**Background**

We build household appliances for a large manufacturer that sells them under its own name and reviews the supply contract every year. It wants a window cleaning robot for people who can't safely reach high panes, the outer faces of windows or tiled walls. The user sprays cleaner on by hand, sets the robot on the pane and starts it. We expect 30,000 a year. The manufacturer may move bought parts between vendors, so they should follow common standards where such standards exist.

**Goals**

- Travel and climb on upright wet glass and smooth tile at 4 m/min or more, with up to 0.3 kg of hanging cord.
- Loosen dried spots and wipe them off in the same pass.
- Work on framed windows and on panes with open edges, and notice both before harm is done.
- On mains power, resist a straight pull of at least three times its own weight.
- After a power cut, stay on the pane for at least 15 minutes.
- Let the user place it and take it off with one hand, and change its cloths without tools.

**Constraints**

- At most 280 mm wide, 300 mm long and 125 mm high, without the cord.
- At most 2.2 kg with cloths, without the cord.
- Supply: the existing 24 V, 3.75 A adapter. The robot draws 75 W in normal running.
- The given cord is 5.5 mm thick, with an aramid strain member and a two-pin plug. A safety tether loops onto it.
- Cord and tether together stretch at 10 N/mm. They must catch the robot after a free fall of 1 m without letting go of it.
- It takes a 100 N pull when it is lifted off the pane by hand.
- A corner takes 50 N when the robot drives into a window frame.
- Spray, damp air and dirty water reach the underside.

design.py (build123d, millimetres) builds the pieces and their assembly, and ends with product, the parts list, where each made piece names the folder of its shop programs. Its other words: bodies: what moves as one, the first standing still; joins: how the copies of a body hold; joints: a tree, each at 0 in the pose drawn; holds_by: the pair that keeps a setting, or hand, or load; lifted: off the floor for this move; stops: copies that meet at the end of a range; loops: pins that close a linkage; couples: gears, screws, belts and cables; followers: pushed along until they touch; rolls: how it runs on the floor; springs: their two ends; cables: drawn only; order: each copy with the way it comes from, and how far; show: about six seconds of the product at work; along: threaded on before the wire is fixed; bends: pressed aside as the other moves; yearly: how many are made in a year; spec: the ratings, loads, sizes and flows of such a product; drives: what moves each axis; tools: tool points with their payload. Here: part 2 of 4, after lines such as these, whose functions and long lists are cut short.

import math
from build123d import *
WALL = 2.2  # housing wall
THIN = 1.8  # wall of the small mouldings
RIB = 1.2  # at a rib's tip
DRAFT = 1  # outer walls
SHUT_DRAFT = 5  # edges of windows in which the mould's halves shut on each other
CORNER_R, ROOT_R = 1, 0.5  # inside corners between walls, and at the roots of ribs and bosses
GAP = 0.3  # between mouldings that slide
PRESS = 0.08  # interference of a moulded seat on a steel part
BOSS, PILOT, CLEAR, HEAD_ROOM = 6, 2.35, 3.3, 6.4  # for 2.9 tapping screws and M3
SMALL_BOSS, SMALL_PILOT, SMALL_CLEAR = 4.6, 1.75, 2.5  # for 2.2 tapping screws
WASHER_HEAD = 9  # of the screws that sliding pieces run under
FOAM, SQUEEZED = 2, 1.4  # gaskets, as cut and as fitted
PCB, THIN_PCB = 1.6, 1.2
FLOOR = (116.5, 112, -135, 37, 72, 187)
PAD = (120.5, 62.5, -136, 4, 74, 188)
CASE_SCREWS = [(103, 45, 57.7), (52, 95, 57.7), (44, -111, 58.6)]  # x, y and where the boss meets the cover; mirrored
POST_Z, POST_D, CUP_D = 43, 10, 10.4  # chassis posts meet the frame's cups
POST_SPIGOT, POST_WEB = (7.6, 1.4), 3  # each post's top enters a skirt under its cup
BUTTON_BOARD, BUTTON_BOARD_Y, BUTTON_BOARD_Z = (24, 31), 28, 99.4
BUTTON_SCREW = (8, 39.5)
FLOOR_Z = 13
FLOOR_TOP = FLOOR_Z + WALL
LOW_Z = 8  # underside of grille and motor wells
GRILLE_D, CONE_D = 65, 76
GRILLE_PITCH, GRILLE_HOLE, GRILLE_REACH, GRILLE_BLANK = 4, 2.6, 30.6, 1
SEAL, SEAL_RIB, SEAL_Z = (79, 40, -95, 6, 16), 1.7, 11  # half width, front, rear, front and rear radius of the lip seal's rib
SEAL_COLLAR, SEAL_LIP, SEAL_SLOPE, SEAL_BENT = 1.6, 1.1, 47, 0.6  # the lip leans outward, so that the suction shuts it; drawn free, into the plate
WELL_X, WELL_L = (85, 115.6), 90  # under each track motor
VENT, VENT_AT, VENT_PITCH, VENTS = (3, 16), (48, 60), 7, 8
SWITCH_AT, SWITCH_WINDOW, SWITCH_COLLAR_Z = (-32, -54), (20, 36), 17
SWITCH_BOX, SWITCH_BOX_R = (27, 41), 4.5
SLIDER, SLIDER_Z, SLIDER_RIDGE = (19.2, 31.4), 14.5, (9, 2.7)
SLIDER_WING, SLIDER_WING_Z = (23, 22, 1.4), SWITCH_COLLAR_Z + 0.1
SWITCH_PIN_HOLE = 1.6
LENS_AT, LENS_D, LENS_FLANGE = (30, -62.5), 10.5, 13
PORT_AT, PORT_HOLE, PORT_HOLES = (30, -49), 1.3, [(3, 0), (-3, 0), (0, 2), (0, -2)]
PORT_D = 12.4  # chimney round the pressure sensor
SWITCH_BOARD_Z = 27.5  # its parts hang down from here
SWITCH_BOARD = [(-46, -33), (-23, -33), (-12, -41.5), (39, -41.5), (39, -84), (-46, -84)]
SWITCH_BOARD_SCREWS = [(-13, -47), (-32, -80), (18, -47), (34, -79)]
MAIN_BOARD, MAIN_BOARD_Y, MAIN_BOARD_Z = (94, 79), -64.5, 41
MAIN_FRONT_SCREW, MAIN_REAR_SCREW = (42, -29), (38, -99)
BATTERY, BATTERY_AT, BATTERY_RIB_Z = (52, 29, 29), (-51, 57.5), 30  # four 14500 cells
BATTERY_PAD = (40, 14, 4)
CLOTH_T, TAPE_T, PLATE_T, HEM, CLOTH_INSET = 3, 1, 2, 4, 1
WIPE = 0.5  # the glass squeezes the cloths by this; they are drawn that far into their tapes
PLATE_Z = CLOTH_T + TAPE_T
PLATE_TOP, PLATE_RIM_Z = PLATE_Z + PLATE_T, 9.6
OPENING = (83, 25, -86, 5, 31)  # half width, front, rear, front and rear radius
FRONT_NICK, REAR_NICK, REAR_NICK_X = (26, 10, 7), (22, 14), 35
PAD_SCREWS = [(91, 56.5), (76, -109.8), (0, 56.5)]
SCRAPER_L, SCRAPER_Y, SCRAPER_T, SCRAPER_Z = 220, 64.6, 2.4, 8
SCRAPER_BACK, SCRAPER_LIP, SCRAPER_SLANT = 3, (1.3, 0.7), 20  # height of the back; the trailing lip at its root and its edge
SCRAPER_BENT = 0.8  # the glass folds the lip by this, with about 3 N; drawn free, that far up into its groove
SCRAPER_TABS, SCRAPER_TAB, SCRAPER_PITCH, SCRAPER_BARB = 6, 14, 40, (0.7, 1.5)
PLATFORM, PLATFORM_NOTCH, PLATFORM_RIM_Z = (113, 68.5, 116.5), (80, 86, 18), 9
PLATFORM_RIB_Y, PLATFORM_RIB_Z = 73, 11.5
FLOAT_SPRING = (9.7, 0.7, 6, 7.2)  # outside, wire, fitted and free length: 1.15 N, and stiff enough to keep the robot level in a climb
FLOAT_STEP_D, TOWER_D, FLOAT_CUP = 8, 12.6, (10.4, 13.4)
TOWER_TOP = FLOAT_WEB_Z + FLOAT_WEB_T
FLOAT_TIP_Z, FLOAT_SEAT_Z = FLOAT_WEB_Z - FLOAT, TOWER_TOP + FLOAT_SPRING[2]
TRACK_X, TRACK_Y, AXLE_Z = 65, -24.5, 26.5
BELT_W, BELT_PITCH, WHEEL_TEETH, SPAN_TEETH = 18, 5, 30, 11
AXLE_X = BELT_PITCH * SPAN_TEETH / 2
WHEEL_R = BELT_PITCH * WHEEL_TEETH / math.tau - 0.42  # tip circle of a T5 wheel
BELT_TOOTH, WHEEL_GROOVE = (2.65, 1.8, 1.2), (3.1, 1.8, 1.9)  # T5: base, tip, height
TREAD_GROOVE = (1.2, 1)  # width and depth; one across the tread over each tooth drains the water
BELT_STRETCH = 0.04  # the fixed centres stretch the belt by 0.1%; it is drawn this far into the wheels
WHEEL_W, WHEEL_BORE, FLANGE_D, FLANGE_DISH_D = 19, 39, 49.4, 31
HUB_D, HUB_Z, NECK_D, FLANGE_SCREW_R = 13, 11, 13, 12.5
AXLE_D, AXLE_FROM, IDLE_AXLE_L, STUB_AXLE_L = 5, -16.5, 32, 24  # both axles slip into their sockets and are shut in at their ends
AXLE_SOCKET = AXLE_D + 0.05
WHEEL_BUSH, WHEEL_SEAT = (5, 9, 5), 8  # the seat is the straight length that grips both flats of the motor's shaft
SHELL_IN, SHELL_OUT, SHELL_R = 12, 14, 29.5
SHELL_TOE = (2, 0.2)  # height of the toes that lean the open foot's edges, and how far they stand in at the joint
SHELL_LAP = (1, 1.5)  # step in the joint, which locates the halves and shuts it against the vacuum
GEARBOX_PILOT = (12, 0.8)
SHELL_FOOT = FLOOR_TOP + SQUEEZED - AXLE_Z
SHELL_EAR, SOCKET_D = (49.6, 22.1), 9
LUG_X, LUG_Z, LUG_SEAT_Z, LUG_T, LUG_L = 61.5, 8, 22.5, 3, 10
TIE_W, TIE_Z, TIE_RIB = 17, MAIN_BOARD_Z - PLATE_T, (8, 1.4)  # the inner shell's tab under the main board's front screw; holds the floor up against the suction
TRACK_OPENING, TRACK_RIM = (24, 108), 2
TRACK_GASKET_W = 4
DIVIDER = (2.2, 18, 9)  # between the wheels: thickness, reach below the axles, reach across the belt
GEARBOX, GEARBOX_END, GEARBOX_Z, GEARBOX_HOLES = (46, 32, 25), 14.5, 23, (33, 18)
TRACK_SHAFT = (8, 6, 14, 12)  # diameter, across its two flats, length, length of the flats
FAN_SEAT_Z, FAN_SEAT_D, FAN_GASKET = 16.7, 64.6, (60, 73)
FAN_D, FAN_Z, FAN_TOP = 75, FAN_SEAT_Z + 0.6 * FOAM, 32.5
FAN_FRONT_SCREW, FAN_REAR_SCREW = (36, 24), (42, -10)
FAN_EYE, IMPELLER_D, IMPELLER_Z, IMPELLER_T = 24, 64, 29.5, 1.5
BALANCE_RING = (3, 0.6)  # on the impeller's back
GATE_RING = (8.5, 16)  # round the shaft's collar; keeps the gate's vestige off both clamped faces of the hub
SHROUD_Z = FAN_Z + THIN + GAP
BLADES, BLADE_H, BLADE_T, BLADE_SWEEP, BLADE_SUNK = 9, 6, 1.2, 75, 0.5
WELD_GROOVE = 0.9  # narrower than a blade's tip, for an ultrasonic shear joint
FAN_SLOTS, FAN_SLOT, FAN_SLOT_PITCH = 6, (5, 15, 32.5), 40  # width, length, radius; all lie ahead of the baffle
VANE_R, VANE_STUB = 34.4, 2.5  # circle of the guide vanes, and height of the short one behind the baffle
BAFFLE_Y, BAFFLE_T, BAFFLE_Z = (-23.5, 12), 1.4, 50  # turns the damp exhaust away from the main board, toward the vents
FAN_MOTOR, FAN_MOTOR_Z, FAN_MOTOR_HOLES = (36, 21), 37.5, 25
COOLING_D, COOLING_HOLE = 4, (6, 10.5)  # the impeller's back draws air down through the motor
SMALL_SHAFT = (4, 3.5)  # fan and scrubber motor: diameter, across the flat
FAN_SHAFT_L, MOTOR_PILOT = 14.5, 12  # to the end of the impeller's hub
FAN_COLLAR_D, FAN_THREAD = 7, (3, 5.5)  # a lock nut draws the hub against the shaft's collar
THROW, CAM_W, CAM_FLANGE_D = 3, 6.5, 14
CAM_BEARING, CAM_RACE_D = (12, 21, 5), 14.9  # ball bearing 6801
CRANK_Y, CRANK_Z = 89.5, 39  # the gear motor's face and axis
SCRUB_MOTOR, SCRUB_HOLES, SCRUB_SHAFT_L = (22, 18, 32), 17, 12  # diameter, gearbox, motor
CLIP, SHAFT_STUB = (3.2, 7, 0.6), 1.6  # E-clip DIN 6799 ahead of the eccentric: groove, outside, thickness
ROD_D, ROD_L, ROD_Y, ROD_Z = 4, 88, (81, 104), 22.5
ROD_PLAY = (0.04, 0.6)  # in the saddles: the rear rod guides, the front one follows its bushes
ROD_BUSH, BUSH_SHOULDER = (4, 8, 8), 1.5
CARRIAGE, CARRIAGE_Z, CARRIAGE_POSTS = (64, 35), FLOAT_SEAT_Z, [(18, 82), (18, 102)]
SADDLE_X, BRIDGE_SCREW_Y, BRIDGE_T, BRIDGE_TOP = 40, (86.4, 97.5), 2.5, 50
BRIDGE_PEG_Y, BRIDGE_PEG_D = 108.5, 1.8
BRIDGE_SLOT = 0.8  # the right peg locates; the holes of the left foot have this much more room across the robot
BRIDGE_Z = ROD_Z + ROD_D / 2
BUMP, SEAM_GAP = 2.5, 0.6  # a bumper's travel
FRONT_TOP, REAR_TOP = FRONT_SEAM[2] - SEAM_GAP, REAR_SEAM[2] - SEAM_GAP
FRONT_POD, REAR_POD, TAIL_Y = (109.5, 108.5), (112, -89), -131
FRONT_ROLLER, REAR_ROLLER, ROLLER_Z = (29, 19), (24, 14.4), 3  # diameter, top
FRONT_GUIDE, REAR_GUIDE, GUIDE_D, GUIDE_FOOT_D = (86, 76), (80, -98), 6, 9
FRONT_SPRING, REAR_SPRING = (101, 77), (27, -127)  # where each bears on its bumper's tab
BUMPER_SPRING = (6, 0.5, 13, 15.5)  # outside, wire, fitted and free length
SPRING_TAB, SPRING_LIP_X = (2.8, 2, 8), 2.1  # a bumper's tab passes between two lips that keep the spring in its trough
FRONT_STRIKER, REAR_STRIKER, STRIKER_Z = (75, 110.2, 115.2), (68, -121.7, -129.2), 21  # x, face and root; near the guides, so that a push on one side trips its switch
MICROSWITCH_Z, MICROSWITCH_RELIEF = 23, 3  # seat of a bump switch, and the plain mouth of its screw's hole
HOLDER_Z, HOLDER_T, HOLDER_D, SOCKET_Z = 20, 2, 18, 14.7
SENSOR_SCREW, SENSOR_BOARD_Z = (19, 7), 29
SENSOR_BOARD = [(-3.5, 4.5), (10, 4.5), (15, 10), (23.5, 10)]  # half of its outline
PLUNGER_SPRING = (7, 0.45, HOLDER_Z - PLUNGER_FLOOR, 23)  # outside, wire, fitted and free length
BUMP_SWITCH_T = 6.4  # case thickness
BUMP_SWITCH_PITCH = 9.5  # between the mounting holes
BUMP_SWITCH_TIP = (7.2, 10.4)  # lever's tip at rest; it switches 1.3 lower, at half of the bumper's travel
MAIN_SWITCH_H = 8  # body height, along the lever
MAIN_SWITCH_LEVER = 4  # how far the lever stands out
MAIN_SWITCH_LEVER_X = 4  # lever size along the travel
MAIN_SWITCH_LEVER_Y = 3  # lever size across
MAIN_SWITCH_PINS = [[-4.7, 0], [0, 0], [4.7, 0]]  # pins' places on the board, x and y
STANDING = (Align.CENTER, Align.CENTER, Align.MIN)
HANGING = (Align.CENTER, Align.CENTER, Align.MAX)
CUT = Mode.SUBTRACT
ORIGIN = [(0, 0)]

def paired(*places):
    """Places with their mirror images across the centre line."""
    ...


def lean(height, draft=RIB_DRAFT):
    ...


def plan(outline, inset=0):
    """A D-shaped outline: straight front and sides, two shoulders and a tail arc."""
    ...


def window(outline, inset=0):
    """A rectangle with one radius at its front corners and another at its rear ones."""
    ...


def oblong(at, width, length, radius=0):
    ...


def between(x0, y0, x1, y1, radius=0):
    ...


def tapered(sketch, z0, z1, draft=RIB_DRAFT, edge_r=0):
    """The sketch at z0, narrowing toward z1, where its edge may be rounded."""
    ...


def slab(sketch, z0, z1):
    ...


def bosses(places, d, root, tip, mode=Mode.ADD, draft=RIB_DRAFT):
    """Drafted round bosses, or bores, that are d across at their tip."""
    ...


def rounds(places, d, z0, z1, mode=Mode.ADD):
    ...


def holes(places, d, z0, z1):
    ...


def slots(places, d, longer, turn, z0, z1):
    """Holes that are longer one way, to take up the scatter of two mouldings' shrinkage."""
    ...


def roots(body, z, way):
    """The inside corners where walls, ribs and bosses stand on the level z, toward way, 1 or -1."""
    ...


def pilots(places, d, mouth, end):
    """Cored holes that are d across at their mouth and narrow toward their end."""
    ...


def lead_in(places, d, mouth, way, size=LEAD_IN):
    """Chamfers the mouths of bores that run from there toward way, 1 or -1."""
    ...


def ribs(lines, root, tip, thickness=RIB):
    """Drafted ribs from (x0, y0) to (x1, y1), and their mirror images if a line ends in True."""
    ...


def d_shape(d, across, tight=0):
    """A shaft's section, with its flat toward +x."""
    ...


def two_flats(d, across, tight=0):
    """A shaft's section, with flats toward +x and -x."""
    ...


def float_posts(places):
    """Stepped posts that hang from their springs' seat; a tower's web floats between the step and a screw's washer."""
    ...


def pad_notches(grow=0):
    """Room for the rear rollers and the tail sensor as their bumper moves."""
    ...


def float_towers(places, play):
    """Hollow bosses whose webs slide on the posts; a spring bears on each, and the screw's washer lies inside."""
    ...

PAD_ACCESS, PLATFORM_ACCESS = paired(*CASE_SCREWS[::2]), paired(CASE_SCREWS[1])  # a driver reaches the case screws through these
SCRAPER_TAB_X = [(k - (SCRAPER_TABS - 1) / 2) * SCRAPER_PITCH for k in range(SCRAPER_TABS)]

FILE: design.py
def scraper_lip():
    """The middle of the lip at its root and at its edge, as y and z."""
    root_y, root_z = (SCRAPER_T - SCRAPER_LIP[0]) / 2, SCRAPER_Z + SCRAPER_BENT - SCRAPER_BACK
    return (root_y, root_z), (root_y - lean(root_z, SCRAPER_SLANT), 0)


def make_scraper():
    (root_y, root_z), (edge_y, _) = scraper_lip()
    (root, edge), (barb, barb_h), half, top = SCRAPER_LIP, SCRAPER_BARB, SCRAPER_TAB / 2, SCRAPER_Z + SCRAPER_BENT
    with BuildPart() as scraper:
        with BuildSketch(Plane.YZ):
            add(between(-SCRAPER_T / 2, root_z, SCRAPER_T / 2, top))
            Polygon((edge_y - edge / 2, 0), (edge_y + edge / 2, 0), (root_y + root / 2, root_z), (root_y - root / 2, root_z), align=None)
        extrude(amount=SCRAPER_L / 2, both=True)
        with BuildSketch(Plane.XZ):  # barbed tabs that are pulled through the pad plate
            with Locations(*[(x, top) for x in SCRAPER_TAB_X]):
                neck = PLATE_RIM_Z - SCRAPER_Z
                Polygon((-half, 0), (half, 0), (half, neck), (half + barb, neck), (half - barb, neck + barb_h), (barb - half, neck + barb_h), (-half - barb, neck), (-half, neck), align=None)
        extrude(amount=SCRAPER_T / 2, both=True)
    return scraper.part


def platform_plan(inset=0):
    half, rear, front = PLATFORM
    x, y, radius = PLATFORM_NOTCH
    with BuildSketch() as sketch:
        add(between(inset - half, rear + inset, half - inset, front - inset))
        add([between(side * (x - inset), y - inset, side * 2 * half, 2 * front, radius + inset) for side in (1, -1)], mode=CUT)
        corners = [v for v in sketch.vertices() if abs(v.X) > half - inset - 0.1 or v.Y > front - inset - 0.1]
        fillet(corners, max(3 - inset, 1))
    return sketch.sketch


def make_platform():
    posts, (half, rear, front), ((_, rear_y), (_, front_y)) = paired(*CARRIAGE_POSTS), PLATFORM, CARRIAGE_POSTS
    spines = [(-reach, y, reach, y) for reach, y in ((half - 1, PLATFORM_RIB_Y), (half - 1, rear_y), (PLATFORM_NOTCH[0] - 1, front_y))]
    with BuildPart() as rim:
        add(tapered(platform_plan(), PLATE_Z, PLATFORM_RIM_Z, DRAFT))
        add(tapered(platform_plan(THIN), PLATFORM_RIM_Z, PLATE_TOP, DRAFT, ROOT_R), mode=CUT)
        add(slab(platform_plan(THIN + 1), PLATE_Z, PLATE_TOP), mode=CUT)
    with BuildPart() as platform:
        add(slab(platform_plan(0.2), PLATE_Z, PLATE_TOP))
        ribs(spines, PLATE_TOP, PLATFORM_RIB_Z, RIB + 0.2)  # carry the springs' push out to the ends
        ribs([(62, rear + 1, 62, front - 1, True)], PLATE_TOP, PLATFORM_RIM_Z - 0.5)
        holes(posts, FLOAT_CUP[0], TOWER_TOP, PLATFORM_RIB_Z)
        float_towers(posts, GAP)
        fillet(roots(platform, PLATE_TOP, 1), ROOT_R)
        add(rim.part)
        holes(PLATFORM_ACCESS, HEAD_ROOM, PLATE_Z, PLATE_TOP)
    return platform.part


def rear_cloth_plan(inset):
    with BuildSketch() as sketch:
        add(plan(PAD, CLOTH_INSET + inset))
        add(pad_notches(CLOTH_INSET + inset), mode=CUT)
    return sketch.sketch


def cloth_opening(grow):
    """The suction opening, with one nick in front and two behind to pull the cloth off by."""
    (front_w, front_depth, front_r), (rear_w, rear_depth) = FRONT_NICK, REAR_NICK
    with BuildSketch() as nick:
        with Locations((0, OPENING[1] + grow)):
            Polygon((-front_w / 2 - grow / 2, 0), (0, -front_w), (front_w / 2 + grow / 2, 0), (0, front_depth + front_r / 2 + grow / 2), align=None)
        fillet(nick.vertices().sort_by(Axis.Y)[-1], front_r + grow)
    with BuildSketch() as sketch:
        add(window(OPENING, -grow))
        add(nick.sketch)
        with Locations(*paired((REAR_NICK_X, OPENING[2]))):
            SlotOverall(2 * (rear_depth + grow), rear_w + 2 * grow, rotation=90)
    return sketch.sketch


def cut_sheet(outline, opening, thickness, screws=()):
    """A flat piece of cloth, tape or foam, punched over the screws that it would hide."""
    with BuildPart() as piece:
        with BuildSketch():
            add(outline)
            if opening:
                add(opening, mode=CUT)
            for place in screws:
                with Locations(place):
                    Circle(HEAD_ROOM / 2, mode=CUT)
        extrude(amount=thickness)
    return piece.part


def make_rear_tape():
    return cut_sheet(rear_cloth_plan(0), cloth_opening(0), TAPE_T, paired(*PAD_SCREWS) + PAD_ACCESS)


def make_rear_cloth():
    return cut_sheet(rear_cloth_plan(HEM), cloth_opening(HEM), CLOTH_T + WIPE)


def make_rear_outer_hem():
    return cut_sheet(rear_cloth_plan(0), rear_cloth_plan(HEM), CLOTH_T + WIPE)


def make_rear_inner_hem():
    return cut_sheet(cloth_opening(HEM), cloth_opening(0), CLOTH_T + WIPE)


def make_front_tape():
    return cut_sheet(platform_plan(0), None, TAPE_T, paired(*CARRIAGE_POSTS) + PLATFORM_ACCESS)


def make_front_cloth():
    return cut_sheet(platform_plan(HEM), None, CLOTH_T + WIPE)


def make_front_hem():
    return cut_sheet(platform_plan(0), platform_plan(HEM), CLOTH_T + WIPE)


# Chassis

TRACKS = [Plane((side * TRACK_X, TRACK_Y, AXLE_Z), x_dir=(0, side, 0), z_dir=(side, 0, 0)).location for side in (1, -1)]  # right, left
LUGS = paired(*[(TRACK_X + u * LUG_Z, TRACK_Y + v * LUG_X) for u in (1, -1) for v in (1, -1)])
FAN_SCREWS = paired(FAN_FRONT_SCREW, FAN_REAR_SCREW)
BRIDGE_SCREWS, BRIDGE_PEGS = paired(*[(SADDLE_X, y) for y in BRIDGE_SCREW_Y]), paired((SADDLE_X, BRIDGE_PEG_Y))
GUIDES = [(FRONT_GUIDE, FRONT_TOP), (REAR_GUIDE, REAR_TOP)]
TROUGHS = [(FRONT_SPRING, FRONT_TOP, 1), (REAR_SPRING, REAR_TOP, -1)]
CORED = 10  # tall bosses are hollow up to this far under their top


def microswitch_place(x, y, way):
    """The switch under a striker at x, y that comes from ahead (way 1) or behind; left and right ones lie on opposite faces."""
    side = 1 if x > 0 else -1
    middle = Plane((x, y - way * BUMP_SWITCH_TIP[1], MICROSWITCH_Z + BUMP_SWITCH_T / 2), x_dir=(side, 0, 0), z_dir=(0, 0, side * way))
    return middle.location * Pos(-BUMP_SWITCH_TIP[0], 0, -BUMP_SWITCH_T / 2)


MICROSWITCHES = [microswitch_place(x, y, way) for striker, way in ((FRONT_STRIKER, 1), (REAR_STRIKER, -1)) for x, y in paired(striker)]
MICROSWITCH_SCREWS = [tuple((place * Pos(side * BUMP_SWITCH_PITCH / 2, 0)).position)[:2] for place in MICROSWITCHES for side in (1, -1)]


def intake_cone(depth):
    """The conical boss under the fan, at a depth under its face."""
    slope = (CONE_D - GRILLE_D) / 2 / (FLOOR_Z - LOW_Z)
    radius = GRILLE_D / 2 - depth * (math.hypot(1, slope) - slope)
    with BuildPart() as cone:
        with Locations((0, 0, LOW_Z + depth)):
            Cone(radius, radius + slope * (FLOOR_Z - LOW_Z), FLOOR_Z - LOW_Z, align=STANDING)
    return cone.part


def make_chassis():
    posts, pad_screws, board_posts = paired(*CASE_SCREWS), paired(*PAD_SCREWS), paired(MAIN_REAR_SCREW)
    tracks, box_z = paired((TRACK_X, TRACK_Y)), SWITCH_BOARD_Z - SQUEEZED
    with BuildSketch() as floor:
        add(plan(FLOOR))
        # The front notches end just behind the bumped rollers, and back them in a hard knock
        for (x, y), travel, radius in ((FRONT_POD, 1 - BUMP, FRONT_ROLLER[0] / 2 + 1.5), (REAR_POD, BUMP, REAR_ROLLER[0] / 2 + 1.3), ((0, TAIL_Y), BUMP, HOLDER_D / 2 + 1)):
            with Locations(*paired((x, y + travel / 2))):
                SlotCenterToCenter(abs(travel), 2 * radius, rotation=90, mode=CUT)
        with Locations(*paired(*CARRIAGE_POSTS)):
            SlotCenterToCenter(2 * THROW, FLOAT_SPRING[0] + 1, mode=CUT)
        with Locations(VENT_AT):
            with GridLocations(VENT_PITCH, 0, VENTS, 1):
                SlotOverall(VENT[1], VENT[0], rotation=90, mode=CUT)
    with BuildPart() as chassis:
        add(slab(floor.sketch, FLOOR_Z, FLOOR_TOP))

        # Underside: sealing rib, motor wells, track openings and the intake
        with BuildPart() as rib:
            add(slab(window(SEAL, -SEAL_RIB / 2), SEAL_Z, FLOOR_Z))
            add(slab(window(SEAL, SEAL_RIB / 2), SEAL_Z, FLOOR_Z), mode=CUT)
        wells = paired((sum(WELL_X) / 2 + 0.3, TRACK_Y))
        well_w = WELL_X[1] - WELL_X[0] - 0.6
        add([tapered(oblong(at, well_w, WELL_L, 4), FLOOR_Z, LOW_Z, DRAFT, 1.5) for at in wells])
        add([tapered(oblong(at, well_w - 3.2, WELL_L - 3.2, 2.4), FLOOR_TOP, LOW_Z + PLATE_T, DRAFT, CORNER_R) for at in wells], mode=CUT)
        add([slab(oblong(at, TRACK_OPENING[0] + 3, TRACK_OPENING[1] + 3, 3), FLOOR_Z - TRACK_RIM, FLOOR_Z) for at in tracks])
        add([tapered(oblong(at, *TRACK_OPENING, 1.5), FLOOR_TOP, FLOOR_Z - TRACK_RIM) for at in tracks], mode=CUT)
        add(intake_cone(0))
        add(intake_cone(WALL), mode=CUT)
        bosses(ORIGIN, FAN_SEAT_D + 2 * RIB + 0.6, LOW_Z + WALL, FAN_SEAT_Z)
        bosses(ORIGIN, FAN_SEAT_D - 0.8, FAN_SEAT_Z, LOW_Z + WALL, CUT)

        # Main switch, lamp and suction port
        add(tapered(oblong(SWITCH_AT, *SWITCH_BOX, SWITCH_BOX_R), FLOOR_TOP, box_z))
        add(tapered(oblong(SWITCH_AT, SWITCH_BOX[0] - 3, SWITCH_BOX[1] - 3, SWITCH_BOX_R - 1.5), box_z, SWITCH_COLLAR_Z), mode=CUT)
        add(tapered(oblong(SWITCH_AT, *SWITCH_WINDOW, 0.6), FLOOR_Z, SWITCH_COLLAR_Z), mode=CUT)
        bosses([PORT_AT], PORT_D, FLOOR_TOP, box_z)
        bosses([PORT_AT], PORT_D - 3.2, box_z, FLOOR_TOP, CUT)
        holes([(PORT_AT[0] + x, PORT_AT[1] + y) for x, y in PORT_HOLES], PORT_HOLE, FLOOR_Z, FLOOR_TOP)
        holes([LENS_AT], LENS_D + 0.2, FLOOR_Z, FLOOR_TOP)

        # Battery pocket, rod saddles and spring troughs
        (x, y), half_l, half_w = BATTERY_AT, BATTERY[0] / 2 + 1.2, BATTERY[1] / 2 + 1
        ribs([(x + 4, y - half_w, x + 20, y - half_w), (x - 20, y + half_w, x + half_l - 2, y + half_w), *[(x + s * half_l, y - 8, x + s * half_l, y + 8) for s in (1, -1)]], FLOOR_TOP, BATTERY_RIB_Z)
        ribs([(SADDLE_X, ROD_Y[0] - 4, SADDLE_X, BRIDGE_PEG_Y + 1.5, True)], FLOOR_TOP, BRIDGE_Z, 2)
        bosses(BRIDGE_PEGS, BRIDGE_PEG_D - 0.2, BRIDGE_Z, BRIDGE_Z + PLATE_T, draft=3 * DRAFT)
        ribs([(ROD_L / 2 + 0.9, y - 3, ROD_L / 2 + 0.9, y + 3, True) for y in ROD_Y], FLOOR_TOP, BRIDGE_Z)
        ribs([(CARRIAGE[0] / 2 + THROW + 0.9, y, SADDLE_X, y, True) for y in ROD_Y], FLOOR_TOP, ROD_Z - ROD_D / 2 - 0.2, THIN)  # keep the bushes in their seats
        with BuildSketch(Plane.YZ):
            for y, play in zip(ROD_Y, ROD_PLAY):
                add(between(y - (ROD_D + play) / 2, ROD_Z - ROD_D / 2 - 0.02, y + (ROD_D + play) / 2, BRIDGE_Z + ROD_D, ROD_D / 2))
        extrude(amount=ROD_L / 2, both=True, mode=CUT)
        spring_d, _, fitted, _ = BUMPER_SPRING
        side = spring_d / 2 + GAP + RIB / 2
        for (x, y), top, way in TROUGHS:
            end, top = y - way * (fitted + RIB / 2 + 0.05), top - WALL - 0.1
            ribs([(x - side, end, x + side, end, True), *[(x + s * side, end, x + s * side, y + way * 2.5, True) for s in (1, -1)]], FLOOR_TOP, top)
            lip_y = y + way * (GAP + RIB / 2)
            ribs([(x + s * SPRING_LIP_X, lip_y, x + s * side, lip_y, True) for s in (1, -1)], FLOOR_TOP, top)
            ribs([(x - side, y - way * along, x + side, y - way * along, True) for along in (BUMP + 1.5, BUMP + 6)], FLOOR_TOP, top - spring_d - 0.1)

        # Bosses
        bosses(posts, POST_D, FLOOR_TOP, POST_Z - POST_SPIGOT[1])
        bosses(posts, POST_SPIGOT[0], POST_Z - POST_SPIGOT[1], POST_Z, draft=5 * DRAFT)
        bosses(posts, HEAD_ROOM, FLOOR_Z, POST_Z - POST_WEB, CUT)
        holes(posts, CLEAR, FLOOR_Z, POST_Z)
        for guide, top in GUIDES:
            bosses(paired(guide), GUIDE_FOOT_D, FLOOR_TOP, top - WALL - 0.1)
            rounds(paired(guide), GUIDE_D, top - WALL - 0.1, top + 0.2)
            bosses(paired(guide), GUIDE_FOOT_D - 2 * THIN, FLOOR_Z, top - CORED, CUT)
            pilots(paired(guide), PILOT, top + 0.2, top - CORED)
            (x, y), way = guide, math.copysign(1, guide[1])
            ribs([(x, y - way * (GUIDE_FOOT_D - 1) / 2, x, y - way * 11, True)], FLOOR_TOP, top - 12, THIN)
        bosses(board_posts, BOSS + 0.6, FLOOR_TOP, MAIN_BOARD_Z)
        bosses(paired(MAIN_FRONT_SCREW), BOSS, FLOOR_TOP, TIE_Z)
        pilots(paired(MAIN_FRONT_SCREW), PILOT, TIE_Z, FLOOR_TOP + 1)
        bosses(board_posts, CLEAR, FLOOR_Z, MAIN_BOARD_Z - CORED, CUT)
        pilots(board_posts, PILOT, MAIN_BOARD_Z, MAIN_BOARD_Z - CORED)
        for places, top in ((LUGS, LUG_SEAT_Z), (FAN_SCREWS, FAN_TOP - PLATE_T), (BRIDGE_SCREWS, BRIDGE_Z), (SWITCH_BOARD_SCREWS, SWITCH_BOARD_Z)):
            bosses(places, BOSS, FLOOR_TOP, top)
            pilots(places, PILOT, top, FLOOR_TOP - 0.5)
        bosses(pad_screws, FLOAT_CUP[1], FLOOR_TOP, FLOAT_SEAT_Z + PLATE_T)
        bosses(pad_screws, FLOAT_CUP[0], FLOOR_Z, FLOAT_SEAT_Z, CUT)
        float_posts(pad_screws)
        bosses(MICROSWITCH_SCREWS, SMALL_BOSS, FLOOR_TOP, MICROSWITCH_Z)
        pilots(MICROSWITCH_SCREWS[::2], SMALL_CLEAR, MICROSWITCH_Z, MICROSWITCH_Z - MICROSWITCH_RELIEF)
        pilots(MICROSWITCH_SCREWS[::2], SMALL_PILOT, MICROSWITCH_Z - MICROSWITCH_RELIEF, FLOOR_Z)
        pilots(MICROSWITCH_SCREWS[1::2], SMALL_PILOT, FLOOR_Z, MICROSWITCH_Z - THIN)
        bosses(MICROSWITCH_SCREWS[1::2], 2.1, MICROSWITCH_Z, MICROSWITCH_Z + 4)  # a peg in each switch's second hole
        add(rib.part)
        fillet(roots(chassis, FLOOR_TOP, 1), ROOT_R)

        steps = range(-int(GRILLE_REACH / GRILLE_PITCH), int(GRILLE_REACH / GRILLE_PITCH) + 1)
        grid = [(i * GRILLE_PITCH, j * GRILLE_PITCH) for i in steps for j in steps if max(abs(i), abs(j)) > GRILLE_BLANK]
        holes([at for at in grid if math.hypot(*at) < GRILLE_REACH], GRILLE_HOLE, LOW_Z, LOW_Z + WALL)
    return chassis.part


def make_slider():
    """The main switch's cap; a socket behind its ridge is pressed on the switch's lever."""
    (ridge_w, ridge_h), (wing_w, wing_l, wing_t) = SLIDER_RIDGE, SLIDER_WING
    top, lever_z = SWITCH_BOARD_Z - MAIN_SWITCH_H - 0.2, SWITCH_BOARD_Z - MAIN_SWITCH_H - MAIN_SWITCH_LEVER
    with BuildPart() as slider:
        add(tapered(oblong((0, 0), *SLIDER, 2), SLIDER_WING_Z, SLIDER_Z, DRAFT))
        add(slab(oblong((0, 0), wing_w, wing_l, 1), SLIDER_WING_Z, SLIDER_WING_Z + wing_t))
        add(tapered(oblong((0, 0), SLIDER[0] - 0.4, ridge_w, 1.5), SLIDER_Z, SLIDER_Z - ridge_h, 12, 0.8))
        add(tapered(oblong((0, 0), SLIDER[0] - 3, SLIDER[1] - 3, 0.5), SLIDER_WING_Z + wing_t, SLIDER_Z + 1.5), mode=CUT)
        add(tapered(oblong((0, 0), SLIDER[0] - 2, MAIN_SWITCH_LEVER_X + 2.6), SLIDER_Z + 1.5, top))
        add(slab(oblong((0, 0), MAIN_SWITCH_LEVER_Y - PRESS, MAIN_SWITCH_LEVER_X - PRESS), lever_z, top), mode=CUT)
        add(tapered(oblong((0, 0), MAIN_SWITCH_LEVER_Y + 0.8, MAIN_SWITCH_LEVER_X + 0.8), top, top - 0.6, 45), mode=CUT)  # lead-in
        add(slab(oblong((0, 0), MAIN_SWITCH_LEVER_Y - 1, MAIN_SWITCH_LEVER_X - 1), SLIDER_Z - 1, top), mode=CUT)
        add([tapered(oblong(at, 4.4, MAIN_SWITCH_LEVER_X), top, SLIDER_Z - 1) for at in paired((5, 0))], mode=CUT)
    return slider.part


def make_lens():
    with BuildPart() as lens:
        rounds(ORIGIN, LENS_D, FLOOR_Z - 0.2, FLOOR_TOP)
        chamfer(lens.edges().group_by(Axis.Z)[0], 0.4)
        rounds(ORIGIN, LENS_FLANGE, FLOOR_TOP, FLOOR_TOP + 1.2)
        holes(ORIGIN, LENS_D - 3, FLOOR_Z + 1.4, FLOOR_TOP + 1.2)
    return lens.part


def seal_cone(inset):
    """A face of the seal's lip, that far inside its outer one."""
    edge_z = PLATE_TOP - SEAL_BENT
    reach = SEAL_RIB / 2 + SEAL_COLLAR + lean(SEAL_Z - edge_z, SEAL_SLOPE)
    return tapered(window(SEAL, inset - reach), edge_z, SEAL_Z, SEAL_SLOPE)


def make_pad_gasket():
    """Lip seal between the chassis and the floating pad plate."""
    with BuildPart() as gasket:
        add(seal_cone(0))
        add(seal_cone(SEAL_LIP), mode=CUT)
        add(slab(window(SEAL, -SEAL_RIB / 2 - SEAL_COLLAR), SEAL_Z, FLOOR_Z))
        add(slab(window(SEAL, -SEAL_RIB / 2), SEAL_Z, FLOOR_Z), mode=CUT)
    return gasket.part


def make_track_gasket():
    width, length = TRACK_OPENING
    return cut_sheet(oblong((0, 0), width + 2 * TRACK_GASKET_W, length + 2 * TRACK_GASKET_W, 3), oblong((0, 0), width, length, 1.5), FOAM)


def make_fan_gasket():
    return cut_sheet(Circle(FAN_GASKET[1] / 2), Circle(FAN_GASKET[0] / 2), FOAM)


def make_switch_gasket():
    width, length = SWITCH_BOX
    return cut_sheet(oblong((0, 0), width + 1, length + 1, SWITCH_BOX_R + 0.5), oblong((0, 0), width - 6, length - 6, 2), FOAM)


def make_port_gasket():
    return cut_sheet(Circle(PORT_D / 2 + 1.3), Circle(PORT_D / 2 - 1.9), FOAM)


def make_battery_pad():
    return cut_sheet(oblong((0, 0), *BATTERY_PAD[:2], 2), None, BATTERY_PAD[2])


# Track units

DRIVE_AXLE, IDLE_AXLE = [(AXLE_X, 0)], [(-AXLE_X, 0)]
SHELL_EARS = paired(SHELL_EAR)
GEARBOX_MIDDLE = GEARBOX_END - GEARBOX[0] / 2
GEARBOX_SCREWS = [(AXLE_X + GEARBOX_MIDDLE + side * GEARBOX_HOLES[0] / 2, GEARBOX_HOLES[1] / 2) for side in (1, -1)]
FLANGE_SCREWS = [tuple(at.position)[:2] for at in PolarLocations(FLANGE_SCREW_R, 3, 30)]
FLANGE_SEAT_Z = 2 - WHEEL_W / 2  # the dished middle of the loose flange bears on the wheel's bosses here


def arch(radius, foot):
    with BuildSketch() as sketch:
        add(between(-AXLE_X - radius, foot, AXLE_X + radius, radius))
        fillet(sketch.vertices().group_by(Axis.Y)[-1], radius)
    return sketch.sketch


def shell_window(side):
    """The opening in a half shell's foot, between its two toes."""
    half, reach = AXLE_X + SHELL_R - SHELL_OUT + SHELL_IN - SHELL_TOE[1], lean(SHELL_IN, SHUT_DRAFT) + GAP
    return tapered(between(-half, SHELL_FOOT - reach, half, 0), 0, side * SHELL_IN, SHUT_DRAFT)

def forks(screw, side, seat_y, thickness):
    """A pair of screw slots in lugs that lie on seat_y, open toward that side."""
    with BuildSketch(Plane.XZ.offset(1 - seat_y)) as pair:
        with Locations(*paired(screw)):
            Circle(CLEAR / 2)
            Polygon((-CLEAR / 2, 0), (CLEAR / 2, 0), (CLEAR / 2 + 0.2, side * 5), (-CLEAR / 2 - 0.2, side * 5), align=None)
    extrude(pair.sketch, amount=thickness + 2, dir=(0, 1, 0), mode=CUT)


def half_shell(side):
    """Wall, rim, screw ears and slotted lugs of either half of a track housing."""
    lug_y, wall = LUG_SEAT_Z - AXLE_Z, SHELL_OUT - SHELL_IN
    with BuildPart() as form:
        add(tapered(arch(SHELL_R, SHELL_FOOT), 0, side * SHELL_OUT))
        back = form.faces().sort_by(Axis.Z)[::side][-1]
        fillet(back.edges().sort_by(Axis.Y)[1:], CORNER_R + wall)
    add(form.part)
    bosses(SHELL_EARS, BOSS + 0.6, 0, side * SHELL_OUT)
    lugs = [oblong((end * (LUG_X - 0.5), lug_y + LUG_T / 2), LUG_L + 1, LUG_T + 2 * lean(LUG_Z)) for end in (1, -1)]
    add([tapered(lug, 0, side * (LUG_Z + 4)) for lug in lugs])
    add(tapered(arch(SHELL_R - wall, SHELL_FOOT + SHELL_TOE[0]), 0, side * SHELL_IN, edge_r=CORNER_R), mode=CUT)
    add(shell_window(side), mode=CUT)
    forks((LUG_X, side * LUG_Z), side, lug_y, LUG_T)


def make_outer_shell():
    with BuildPart() as shell:
        half_shell(1)
        with BuildPart() as lip:
            add(tapered(arch(SHELL_R - SHELL_LAP[0] - 0.05, SHELL_FOOT), 0, -SHELL_LAP[1], 2 * DRAFT))
            add(tapered(arch(SHELL_R - SHELL_OUT + SHELL_IN + lean(SHELL_LAP[1], DRAFT), SHELL_FOOT - 1), -SHELL_LAP[1], 0, DRAFT), mode=CUT)
        pilots(SHELL_EARS, PILOT, 0, SHELL_OUT)
        bosses(DRIVE_AXLE, NECK_D + 4.2, SHELL_OUT, GEARBOX_Z)  # close round the wheel's neck, against the vacuum
        bosses(GEARBOX_SCREWS, HEAD_ROOM + 4.4, SHELL_OUT, GEARBOX_Z)
        bosses(DRIVE_AXLE, NECK_D + GAP, SHELL_IN, GEARBOX_Z - GEARBOX_PILOT[1], CUT)
        holes(DRIVE_AXLE, GEARBOX_PILOT[0] + 0.1, SHELL_IN, GEARBOX_Z)
        lead_in(DRIVE_AXLE, NECK_D + GAP, SHELL_IN, 1, 0.7)
        bosses(GEARBOX_SCREWS, HEAD_ROOM, SHELL_IN, GEARBOX_Z - PLATE_T, CUT)
        holes(GEARBOX_SCREWS, CLEAR, SHELL_IN, GEARBOX_Z)
        bosses(IDLE_AXLE, SOCKET_D, SHELL_OUT, 1.5 - AXLE_FROM)
        fillet(roots(shell, SHELL_OUT, 1), ROOT_R)
        rounds(IDLE_AXLE, SOCKET_D, HUB_Z + GAP, SHELL_IN)
        holes(IDLE_AXLE, AXLE_SOCKET, HUB_Z, AXLE_FROM + IDLE_AXLE_L + 0.5)
        lead_in(IDLE_AXLE, AXLE_SOCKET, HUB_Z + GAP, 1)
    return shell.part


def make_inner_shell():
    axles, (thickness, reach, across) = DRIVE_AXLE + IDLE_AXLE, DIVIDER
    tie_x, tie_y, tie_z = TRACK_Y - MAIN_FRONT_SCREW[1], TIE_Z - AXLE_Z, MAIN_FRONT_SCREW[0] - TRACK_X
    with BuildPart() as shell:
        half_shell(-1)
        add(tapered(arch(SHELL_R - SHELL_LAP[0], SHELL_FOOT - 1), 0, -SHELL_LAP[1] - 0.2, 2 * DRAFT), mode=CUT)
        bosses(SHELL_EARS, CLEAR - 0.1, 0, -SHELL_OUT, CUT)
        bosses(axles, SOCKET_D, -SHELL_OUT, AXLE_FROM - 1.5)
        rounds(axles, SOCKET_D, -SHELL_IN, -HUB_Z - GAP)
        holes(axles, AXLE_SOCKET, AXLE_FROM, -HUB_Z)
        lead_in(axles, AXLE_SOCKET, -HUB_Z - GAP, -1)
        ribs([(0, SHELL_FOOT + 1, 0, reach)], -SHELL_IN, across, thickness - 0.4)  # divider between the wheels
        ribs([(0, -reach, 0, SHELL_FOOT + 3)], -HUB_Z, across - 0.5, thickness - 0.6)
        add(tapered(oblong((0, tie_y + PLATE_T / 2), TIE_W, PLATE_T + 2 * lean(tie_z + BOSS / 2 + SHELL_OUT)), -SHELL_OUT, tie_z - 4))
        ribs([(0, tie_y + PLATE_T / 2, 0, tie_y - TIE_RIB[0])], -SHELL_OUT, tie_z - BOSS / 2, TIE_RIB[1])
        fillet(shell.edges().filter_by(lambda edge: abs(edge.center().X) < TIE_RIB[1] and edge.center().Z < -SHELL_OUT - 1).filter_by(Edge.is_interior), ROOT_R)
        forks((tie_x, tie_z), -1, tie_y, PLATE_T)  # one for the right track, one for the left
        fillet(roots(shell, -SHELL_OUT, -1), ROOT_R)
    return shell.part


def wheel_body(wheel):
    """Toothed rim, fixed flange, hub and the three bosses for the loose flange."""
    face, (base, tip, depth) = WHEEL_W / 2, WHEEL_GROOVE
    rounds(ORIGIN, FLANGE_D, face, face + THIN)
    bosses(ORIGIN, 2 * (WHEEL_R - lean(WHEEL_W)), face, -face)
    with BuildSketch() as section:
        Polygon((WHEEL_R - depth, -tip / 2), (WHEEL_R + 0.2, -base / 2 - 0.2), (WHEEL_R + 0.2, base / 2 + 0.2), (WHEEL_R - depth, tip / 2), align=None)
    groove = tapered(section.sketch, -face, face)
    with PolarLocations(0, WHEEL_TEETH, 180 / WHEEL_TEETH):
        add(groove, mode=CUT)
    bosses(ORIGIN, WHEEL_BORE - 2 * lean(WHEEL_W), -face, face, CUT)
    bosses(ORIGIN, HUB_D, face, -HUB_Z)
    bosses(FLANGE_SCREWS, SMALL_BOSS, face, FLANGE_SEAT_Z)
    fillet(roots(wheel, face, -1).filter_by(GeomType.CIRCLE).filter_by(lambda edge: edge.is_closed), CORNER_R)
    pilots(FLANGE_SCREWS, SMALL_PILOT, FLANGE_SEAT_Z, 0)
    bosses(FLANGE_SCREWS, SMALL_CLEAR, face + THIN, 0, CUT)
    holes(ORIGIN, WHEEL_BUSH[1] - PRESS, -HUB_Z, WHEEL_BUSH[2] - HUB_Z)
    lead_in(ORIGIN, WHEEL_BUSH[1] - PRESS, -HUB_Z, 1)


def make_drive_wheel():
    d, across, length, flat = TRACK_SHAFT
    end, floor = GEARBOX_Z - GEARBOX_PILOT[1] - GAP, GEARBOX_Z - length
    with BuildPart() as wheel:
        wheel_body(wheel)
        bosses(ORIGIN, NECK_D - 0.2, WHEEL_W / 2 + THIN, end)
        fillet(roots(wheel, WHEEL_W / 2 + THIN, 1), CORNER_R)
        bosses(ORIGIN, WHEEL_BUSH[1] - 1.6, WHEEL_BUSH[2] - HUB_Z, AXLE_FROM + STUB_AXLE_L + GAP, CUT, DRAFT)
        add(slab(two_flats(d, across, PRESS), floor, floor + WHEEL_SEAT), mode=CUT)
        add(tapered(two_flats(d, across, -0.1), floor + flat, floor + WHEEL_SEAT, DRAFT), mode=CUT)
        bosses(ORIGIN, d + 0.4, end, floor + flat, CUT, 2 * DRAFT)
        lead_in(ORIGIN, across - 0.4, floor + flat, -1, (d - across) / 2 + 0.3)  # leads the flats in
        lead_in(ORIGIN, d + 0.4, end, -1)
    return wheel.part


def make_idle_wheel():
    top = WHEEL_W / 2 + THIN
    with BuildPart() as wheel:
        wheel_body(wheel)
        holes(ORIGIN, HUB_D - 1, HUB_Z, top)
        holes(ORIGIN, WHEEL_BUSH[1] - PRESS, HUB_Z - WHEEL_BUSH[2], top)
        lead_in(ORIGIN, WHEEL_BUSH[1] - PRESS, HUB_Z, -1)
        bosses(ORIGIN, WHEEL_BUSH[1] - 2, WHEEL_BUSH[2] - HUB_Z, HUB_Z - WHEEL_BUSH[2], CUT, DRAFT)
    return wheel.part


def make_wheel_flange():
    face = -WHEEL_W / 2
    with BuildPart() as flange:
        rounds(ORIGIN, FLANGE_D, face - THIN, face)
        fillet(flange.edges().group_by(Axis.Z)[0], 0.6)
        rounds(ORIGIN, FLANGE_DISH_D + 2 * THIN, face, FLANGE_SEAT_Z)
        holes(ORIGIN, FLANGE_DISH_D, face - THIN, FLANGE_SEAT_Z - THIN)
        holes(ORIGIN, HUB_D + GAP, face - THIN, FLANGE_SEAT_Z)
        holes(FLANGE_SCREWS, SMALL_CLEAR, face - THIN, FLANGE_SEAT_Z)
    return flange.part


def make_belt():
    """Bought T5 belt with a grooved rubber tread; drawn as it lies on the wheels and without its cords."""
    (base, tip, height), (groove, depth) = BELT_TOOTH, TREAD_GROOVE
    land = WHEEL_R - BELT_STRETCH
    round_wheel = [Pos(AXLE_X, 0) * Rot(0, 0, 360 * k / WHEEL_TEETH - 90) for k in range(WHEEL_TEETH // 2 + 1)]
    along_span = [Pos(AXLE_X - k * BELT_PITCH, 0) * Rot(0, 0, 90) for k in range(1, SPAN_TEETH)]
    with BuildPart() as belt:
        with BuildSketch():
            SlotCenterToCenter(2 * AXLE_X, 2 * AXLE_Z)
            SlotCenterToCenter(2 * AXLE_X, 2 * land, mode=CUT)
            with Locations(*[Rot(0, 0, turn) * at for turn in (0, 180) for at in round_wheel + along_span]):
                Polygon((land - height, -tip / 2), (land + 0.1, -base / 2), (land + 0.1, base / 2), (land - height, tip / 2), align=None)
                Polygon((AXLE_Z - depth, -groove / 2), (AXLE_Z + 1, -groove / 2), (AXLE_Z + 1, groove / 2), (AXLE_Z - depth, groove / 2), align=None, mode=CUT)
        extrude(amount=BELT_W / 2, both=True)
    return belt.part


# Fan


def fan_plate():
    """The fan housing's outline with its four lugs."""
    with BuildSketch() as sketch:
        Circle(FAN_D / 2)
        for x, y in FAN_SCREWS:
            add(Rot(0, 0, math.degrees(math.atan2(y, x))) * between(FAN_D / 4, -4, math.hypot(x, y) + 4, 4, 3.5))
    return sketch.sketch


def make_fan_inlet():
    floor = FAN_Z + THIN
    with BuildPart() as inlet:
        add(slab(fan_plate(), FAN_TOP - PLATE_T, FAN_TOP))
        bosses(ORIGIN, FAN_D - 2 * lean(FAN_TOP - PLATE_T - FAN_Z), FAN_TOP - PLATE_T, FAN_Z)
        bosses(ORIGIN, FAN_D - 2 * THIN - 0.3, FAN_TOP, floor, CUT)
        fillet(roots(inlet, floor, 1), CORNER_R)
        fillet(inlet.edges().group_by(Axis.Z)[0], CORNER_R + THIN)
        rounds(ORIGIN, FAN_EYE + 7, floor, floor + 1.2)  # labyrinth round the impeller's eye
        holes(ORIGIN, FAN_EYE + 2.8 + 2 * GAP, floor - 0.4, floor + 1.2)
        holes(ORIGIN, FAN_EYE, FAN_Z, floor)
        holes(FAN_SCREWS, CLEAR, FAN_Z, FAN_TOP)
    return inlet.part


FAN_MOTOR_SCREWS = paired((FAN_MOTOR_HOLES / 2, 0))
COOLING_HOLES = paired(COOLING_HOLE, (COOLING_HOLE[0], -COOLING_HOLE[1]))


def make_fan_cover():
    top, (slot_w, slot_l, slot_r), spread = FAN_TOP + PLATE_T, FAN_SLOT, FAN_SLOTS * FAN_SLOT_PITCH
    with BuildSketch() as inside:
        Circle(FAN_D / 2 - BAFFLE_T)
        add(between(-FAN_D, -FAN_D, FAN_D, BAFFLE_Y[0] + BAFFLE_T / 2), mode=CUT)
        fillet(inside.vertices().group_by(Axis.Y)[0], CORNER_R)
    behind = between(-FAN_D, -FAN_D, FAN_D, BAFFLE_Y[0] - BAFFLE_T / 2 + lean(BAFFLE_Z - top))
    with BuildPart() as baffle:
        bosses(ORIGIN, FAN_D - 2 * lean(BAFFLE_Z - top), top, BAFFLE_Z)
        for room in (inside.sketch, behind, between(-FAN_D, BAFFLE_Y[1], FAN_D, FAN_D)):
            add(tapered(room, BAFFLE_Z, top, edge_r=ROOT_R), mode=CUT)
    with BuildPart() as cover:
        add(slab(fan_plate(), FAN_TOP, top))
        rounds(ORIGIN, FAN_MOTOR[0] + 4, top, FAN_MOTOR_Z)
        holes(ORIGIN, FAN_MOTOR[0], FAN_TOP, FAN_MOTOR_Z - PLATE_T)
        fillet(roots(cover, FAN_MOTOR_Z - PLATE_T, -1), CORNER_R)
        fillet(roots(cover, top, 1), CORNER_R)
        add(baffle.part)
        vane, stub = [tapered(oblong((0, 0), 2, RIB + 0.2), FAN_TOP, tip).moved(Rot(0, 0, 30)) for tip in (IMPELLER_Z - BLADE_H, FAN_TOP - VANE_STUB)]
        with PolarLocations(VANE_R, FAN_SLOTS + 1, 90 - spread / 2, spread, endpoint=True):  # guide vanes, which also centre the cover
            add(vane)
        with PolarLocations(VANE_R, 1, 270):  # centres it at the rear, and lets the air pass
            add(stub)
        with Locations((0, 0, FAN_TOP)), PolarLocations(slot_r, FAN_SLOTS, 90 - (spread - FAN_SLOT_PITCH) / 2, spread):
            add(slab(oblong((0, 0), slot_w, slot_l, 2), 0, PLATE_T + ROOT_R), mode=CUT)
        holes(FAN_SCREWS + FAN_MOTOR_SCREWS, CLEAR, FAN_TOP, FAN_MOTOR_Z)
        holes(COOLING_HOLES, COOLING_D, FAN_TOP, FAN_MOTOR_Z)
        holes(ORIGIN, MOTOR_PILOT + 0.1, FAN_TOP, FAN_MOTOR_Z)
        lead_in(ORIGIN, MOTOR_PILOT + 0.1, FAN_MOTOR_Z, -1)
    return cover.part


def blade_section(thickness):
    """A backward-curved blade."""
    root, rim = FAN_EYE / 2 + 2, IMPELLER_D / 2 - 1.6
    on_blade = lambda radius, share: Vector(radius, 0).rotate(Axis.Z, -share * BLADE_SWEEP)
    with BuildSketch() as section:
        SlotArc(Edge.make_three_point_arc(on_blade(root, 0), on_blade((root + rim) / 2, 0.6), on_blade(rim, 1)), thickness)
    return section.sketch


def make_impeller():
    """Welded to its shroud, and then balanced by milling the ring on its back."""
    top, (ring_w, ring_h) = IMPELLER_Z + IMPELLER_T, BALANCE_RING
    with BuildPart() as impeller:
        rounds(ORIGIN, IMPELLER_D, IMPELLER_Z, top + ring_h)
        holes(ORIGIN, IMPELLER_D - 2 * ring_w, top, top + ring_h)
        rounds(ORIGIN, GATE_RING[1], top, top + ring_h)
        holes(ORIGIN, GATE_RING[0], top, top + ring_h)
        blade = tapered(blade_section(BLADE_T + 0.1), IMPELLER_Z, IMPELLER_Z - BLADE_H - BLADE_SUNK, DRAFT)
        with PolarLocations(0, BLADES):
            add(blade)
        bosses(ORIGIN, 7, IMPELLER_Z, FAN_MOTOR_Z - FAN_SHAFT_L, draft=12)
        fillet(roots(impeller, IMPELLER_Z, -1), BLADE_T / 2)
        add(slab(d_shape(*SMALL_SHAFT, PRESS / 2), FAN_MOTOR_Z - FAN_SHAFT_L, top), mode=CUT)
        lead_in(ORIGIN, SMALL_SHAFT[0], top, -1)
    return impeller.part


def make_shroud():
    top = IMPELLER_Z - BLADE_H
    with BuildPart() as shroud:
        rounds(ORIGIN, IMPELLER_D, top - IMPELLER_T, top)
        rounds(ORIGIN, FAN_EYE + 2.8, SHROUD_Z, top - IMPELLER_T)
        bosses(ORIGIN, FAN_EYE, top, SHROUD_Z, CUT)
        fillet(shroud.faces().sort_by(Axis.Z)[-1].inner_wires()[0].edges(), 0.8)
        groove = slab(blade_section(WELD_GROOVE), top - BLADE_SUNK, top)
        with PolarLocations(0, BLADES):  # the blades' tips are located and welded in these
            add(groove, mode=CUT)
    return shroud.part


# Scrubber drive

CAM_Y = CRANK_Y + SCRUB_SHAFT_L - CAM_BEARING[2] / 2
CRANK = Plane((0, CRANK_Y, CRANK_Z), x_dir=(0, 0, 1), z_dir=(0, 1, 0)).location
SCRUB_SCREWS = list(PolarLocations(SCRUB_HOLES / 2, 4, 45))
ROD_BUSHES = [Plane((x, y, ROD_Z), z_dir=(-x, 0, 0)).location for x, y in paired(*[(CARRIAGE[0] / 2, y) for y in ROD_Y])]


def make_eccentric():
    """Carries the ball bearing that rolls in the yoke."""
    seat_d, _, seat_l = CAM_BEARING
    with BuildPart() as cam:
        rounds([(THROW, 0)], CAM_FLANGE_D, 0, CAM_W - seat_l)
        rounds([(THROW, 0)], seat_d + PRESS, CAM_W - seat_l, CAM_W)
        chamfer(cam.edges().group_by(Axis.Z)[-1], 0.3)
        add(slab(d_shape(*SMALL_SHAFT, PRESS), 0, CAM_W), mode=CUT)
        lead_in(ORIGIN, SMALL_SHAFT[0], 0, 1)
        with BuildSketch() as pocket:
            with Locations((THROW, 0)):
                Circle(seat_d / 2 - 1.5)
            Circle(SMALL_SHAFT[0] / 2 + RIB, mode=CUT)
            add(between(-seat_d, -seat_d, 1.2, seat_d), mode=CUT)
        add(tapered(pocket.sketch, CAM_W, PLATE_T), mode=CUT)
    return cam.part


def make_carriage():
    """Slides on the rods; the eccentric's bearing rolls between the two uprights of its yoke."""
    top, posts, eye_d = CARRIAGE_Z + PLATE_T, paired(*CARRIAGE_POSTS), 2 * (ROD_Z - CARRIAGE_Z)
    eye_l = ROD_BUSH[2] + BUSH_SHOULDER
    (_, roller_d, roller_w), yoke_z = CAM_BEARING, CRANK_Z + THROW + 4
    yoke_x = roller_d / 2 + 0.2 + WALL / 2
    with BuildPart() as carriage:
        add(slab(oblong((0, sum(ROD_Y) / 2), *CARRIAGE), CARRIAGE_Z, top))
        for x, y in paired(*[((CARRIAGE[0] - eye_l) / 2, y) for y in ROD_Y]):
            with BuildPart() as eye:
                with Locations((x, y, ROD_Z)):
                    Cylinder(eye_d / 2 - 0.2, 2 * ROD_BUSH[2], rotation=(0, 90, 0))
                    Box(2 * ROD_BUSH[2], eye_d - 0.4, eye_d / 2, align=HANGING)
                add(tapered(oblong((x, y), eye_l, eye_d - 0.5), top, ROD_Z + eye_d), mode=Mode.INTERSECT)
        with Locations(*ROD_BUSHES):
            Cylinder((ROD_BUSH[1] - PRESS) / 2, ROD_BUSH[2], align=STANDING, mode=CUT)
            Cylinder(ROD_D / 2 + 0.7, eye_l + 0.1, align=STANDING, mode=CUT)
            Cone(ROD_BUSH[1] / 2 + 0.4, ROD_BUSH[1] / 2 - 0.2, 0.6, align=STANDING, mode=CUT)
        ribs([(yoke_x, CAM_Y - roller_w / 2, yoke_x, CAM_Y + roller_w / 2 - 0.5, True)], top, yoke_z, WALL)
        with BuildSketch(Plane.XZ) as gussets:
            Polygon((yoke_x, top), (yoke_x + 9, top), (yoke_x, yoke_z - 2), align=None)
            mirror(about=Plane.YZ)
        with BuildPart() as web:
            extrude(gussets.sketch, amount=-2 * CAM_Y)
            add(tapered(oblong((0, CAM_Y - 0.5), CARRIAGE[0], WALL), top, yoke_z), mode=Mode.INTERSECT)
        float_posts(posts)
    return carriage.part


def make_bridge():
    """Carries the gear motor, and its feet hold the rods down in their saddles."""
    top, wall_y = BRIDGE_Z + PLATE_T, CRANK_Y + BRIDGE_T / 2
    with BuildPart() as bridge:
        with BuildSketch(Plane.XZ):
            Polygon((-SADDLE_X - 3, BRIDGE_Z), (SADDLE_X + 3, BRIDGE_Z), (SADDLE_X + 2.5, top + 5), (SCRUB_MOTOR[0] / 2, BRIDGE_TOP), (-SCRUB_MOTOR[0] / 2, BRIDGE_TOP), (-SADDLE_X - 2.5, top + 5), align=None)
        extrude(amount=-2 * CRANK_Y)
        add(slab(oblong((0, wall_y), 4 * SADDLE_X, BRIDGE_T), BRIDGE_Z, BRIDGE_TOP), mode=Mode.INTERSECT)
        add([slab(between(side * (SADDLE_X - 3.8), ROD_Y[0] - 3.5, side * (SADDLE_X + 3.8), BRIDGE_PEG_Y + 2.5, 2), BRIDGE_Z, top) for side in (1, -1)])
        for places, d in ((BRIDGE_SCREWS, CLEAR), (BRIDGE_PEGS, BRIDGE_PEG_D + 0.1)):
            holes(places[::2], d, BRIDGE_Z, top)
            slots(places[1::2], d, BRIDGE_SLOT, 0, BRIDGE_Z, top)
        with Locations(CRANK):
            Cylinder(MOTOR_PILOT / 2 + 0.05, BRIDGE_T, align=STANDING, mode=CUT)
            with Locations(*SCRUB_SCREWS[::2]):
                Cylinder(1.35, BRIDGE_T, align=STANDING, mode=CUT)
    return bridge.part


# Circuit boards, bare; their parts stand on the upper face as made

MAIN_BOARD_SCREWS = paired(MAIN_FRONT_SCREW, MAIN_REAR_SCREW)
FLIPPED = Rot(180, 0, 0)


def bare_board(outline, screws, d, thickness):
    with BuildPart() as board:
        extrude(outline, amount=thickness, dir=(0, 0, 1))
        holes(screws, d, 0, thickness)
    return board.part


def corners(points, radius=1):
    with BuildSketch() as sketch:
        with BuildLine():
            Polyline(*points, close=True)
        make_face()
        fillet(sketch.vertices(), radius)
    return sketch.sketch


def make_main_board():
    return bare_board(oblong((0, MAIN_BOARD_Y), *MAIN_BOARD, 3), MAIN_BOARD_SCREWS, 3.2, PCB)


def make_switch_board():
    with BuildPart() as board:
        add(bare_board(corners([(x, -y) for x, y in SWITCH_BOARD], 3), [(x, -y) for x, y in SWITCH_BOARD_SCREWS], 3.2, PCB))
        holes([(SWITCH_AT[0], along - SWITCH_AT[1]) for along, _ in MAIN_SWITCH_PINS], SWITCH_PIN_HOLE, 0, PCB)
    return board.part


def make_button_board():
    return bare_board(oblong((0, BUTTON_BOARD_Y), *BUTTON_BOARD, 2), paired(BUTTON_SCREW), 2.4, PCB)


def make_sensor_board():
    x, y = SENSOR_SCREW
    return bare_board(corners(SENSOR_BOARD + [(x, -y) for x, y in SENSOR_BOARD[::-1]]), [(x, y), (x, -y)], 2.4, THIN_PCB)




def coil(spring):
    outside, wire, fitted, _ = spring
    with BuildPart() as tube:
        rounds(ORIGIN, outside, 0, fitted)
        holes(ORIGIN, outside - 2 * wire, 0, fitted)
    return tube.part


def make_plunger_spring():
    return coil(PLUNGER_SPRING)


def make_bumper_spring():
    return coil(BUMPER_SPRING)


def make_float_spring():
    return coil(FLOAT_SPRING)


# Bought parts


def make_screw(d, length, head_d, head_h, point):
    """Cross-recessed pan head; the shank points to -z."""
    with BuildPart() as screw:
        with BuildSketch(Plane.XZ):
            tip = 0.1 * d if point > d / 2 else d / 2 - point
            Polygon((0, -length), (tip, -length), (d / 2, point - length), (d / 2, 0), (head_d / 2, 0), (head_d / 2, head_h / 2), (head_d / 3, head_h), (0, head_h), align=None)
        revolve(axis=Axis.Z)
        with Locations((0, 0, head_h)), PolarLocations(0, 2, 0, 180):
            Box(d, d / 4, head_h / 2, align=HANGING, mode=CUT)
    return screw.part


def make_tapping_screw(d, length):
    return make_screw(d, length, 1.9 * d, 0.83 * d, 0.8 * d)


def make_washer_screw():
    """Tapping screw with a washer head, under which a bumper slides or a plate floats."""
    with BuildPart() as screw:
        add(make_screw(2.9, 9.5, 5.5, 2.8, 2.3))
        rounds(ORIGIN, WASHER_HEAD, 0, 0.8)
    return screw.part


def make_dowel(d, length):
    with BuildPart() as pin:
        Cylinder(d / 2, length, align=STANDING)
        chamfer(pin.edges().filter_by(GeomType.CIRCLE), d / 10)
    return pin.part


def make_bush(bore, outside, length):
    with BuildPart() as bush:
        Cylinder(outside / 2, length, align=STANDING)
        holes(ORIGIN, bore + 0.04, 0, length)
        chamfer(bush.edges().filter_by(GeomType.CIRCLE), 0.3)
    return bush.part


def make_inner_ring():
    bore, _, width = CAM_BEARING
    with BuildPart() as ring:
        rounds(ORIGIN, CAM_RACE_D, 0, width)
        holes(ORIGIN, bore, 0, width)
    return ring.part


def make_outer_ring():
    _, outside, width = CAM_BEARING
    with BuildPart() as ring:
        rounds(ORIGIN, outside, 0, width)
        chamfer(ring.edges().filter_by(GeomType.CIRCLE), 0.3)
        holes(ORIGIN, CAM_RACE_D + 0.1, 0, width)
    return ring.part


def flatted_shaft(d, across, inside, length, flat):
    with BuildPart() as shaft:
        rounds(ORIGIN, d, -inside, length)
        chamfer(shaft.edges().filter_by(GeomType.CIRCLE), 0.4)
        with Locations((across, 0, length)):
            Box(d, d, flat, align=HANGING, mode=CUT)
    return shaft.part


def make_track_shaft():
    d, across, length, flat = TRACK_SHAFT
    with BuildPart() as shaft:
        rounds(ORIGIN, d, 1 - GEARBOX[2], length)
        chamfer(shaft.edges().filter_by(GeomType.CIRCLE), 0.4)
        with Locations(*[(x, y, length) for x, y in paired(((across + d) / 2, 0))]):
            Box(d, d, flat, align=HANGING, mode=CUT)
    return shaft.part


def make_fan_shaft():
    hub = FAN_MOTOR_Z - IMPELLER_Z - IMPELLER_T
    with BuildPart() as shaft:
        add(flatted_shaft(*SMALL_SHAFT, FAN_MOTOR[1] - 3, FAN_SHAFT_L - 0.8, FAN_SHAFT_L - 0.8 - hub))
        rounds(ORIGIN, FAN_COLLAR_D, 2.3, hub)
        rounds(ORIGIN, FAN_THREAD[0], hub, FAN_SHAFT_L + FAN_THREAD[1])
    return shaft.part


def make_lock_nut():
    with BuildPart() as nut:
        with BuildSketch():
            RegularPolygon(2.75, 6, major_radius=False)
        extrude(amount=2.4)
        rounds(ORIGIN, 5.2, 2.4, 4)
        chamfer(nut.edges().group_by(Axis.Z)[-1], 0.4)
        holes(ORIGIN, FAN_THREAD[0], 0, 4)
    return nut.part


def make_scrub_shaft():
    with BuildPart() as shaft:
        add(flatted_shaft(*SMALL_SHAFT, 4, SCRUB_SHAFT_L + SHAFT_STUB, CAM_W + SHAFT_STUB - 0.4))
        with BuildSketch(Plane.XY.offset(SCRUB_SHAFT_L)):
            Circle(SMALL_SHAFT[0])
            Circle(CLIP[0] / 2, mode=CUT)
        extrude(amount=CLIP[2] + 0.05, mode=CUT)
    return shaft.part


def make_clip():
    """Open toward +x."""
    groove, outside, thickness = CLIP
    with BuildPart() as clip:
        with BuildSketch():
            Circle(outside / 2)
            Circle(groove / 2, mode=CUT)
            add(between(0, -0.42 * groove, outside, 0.42 * groove), mode=CUT)
            with PolarLocations(groove / 2, 2, 115, 260):
                Circle(0.9, mode=CUT)
        extrude(amount=thickness)
    return clip.part


GEARBOX_TAPS = [(GEARBOX_MIDDLE + x * GEARBOX_HOLES[0] / 2, y * GEARBOX_HOLES[1] / 2) for x in (1, -1) for y in (1, -1)]
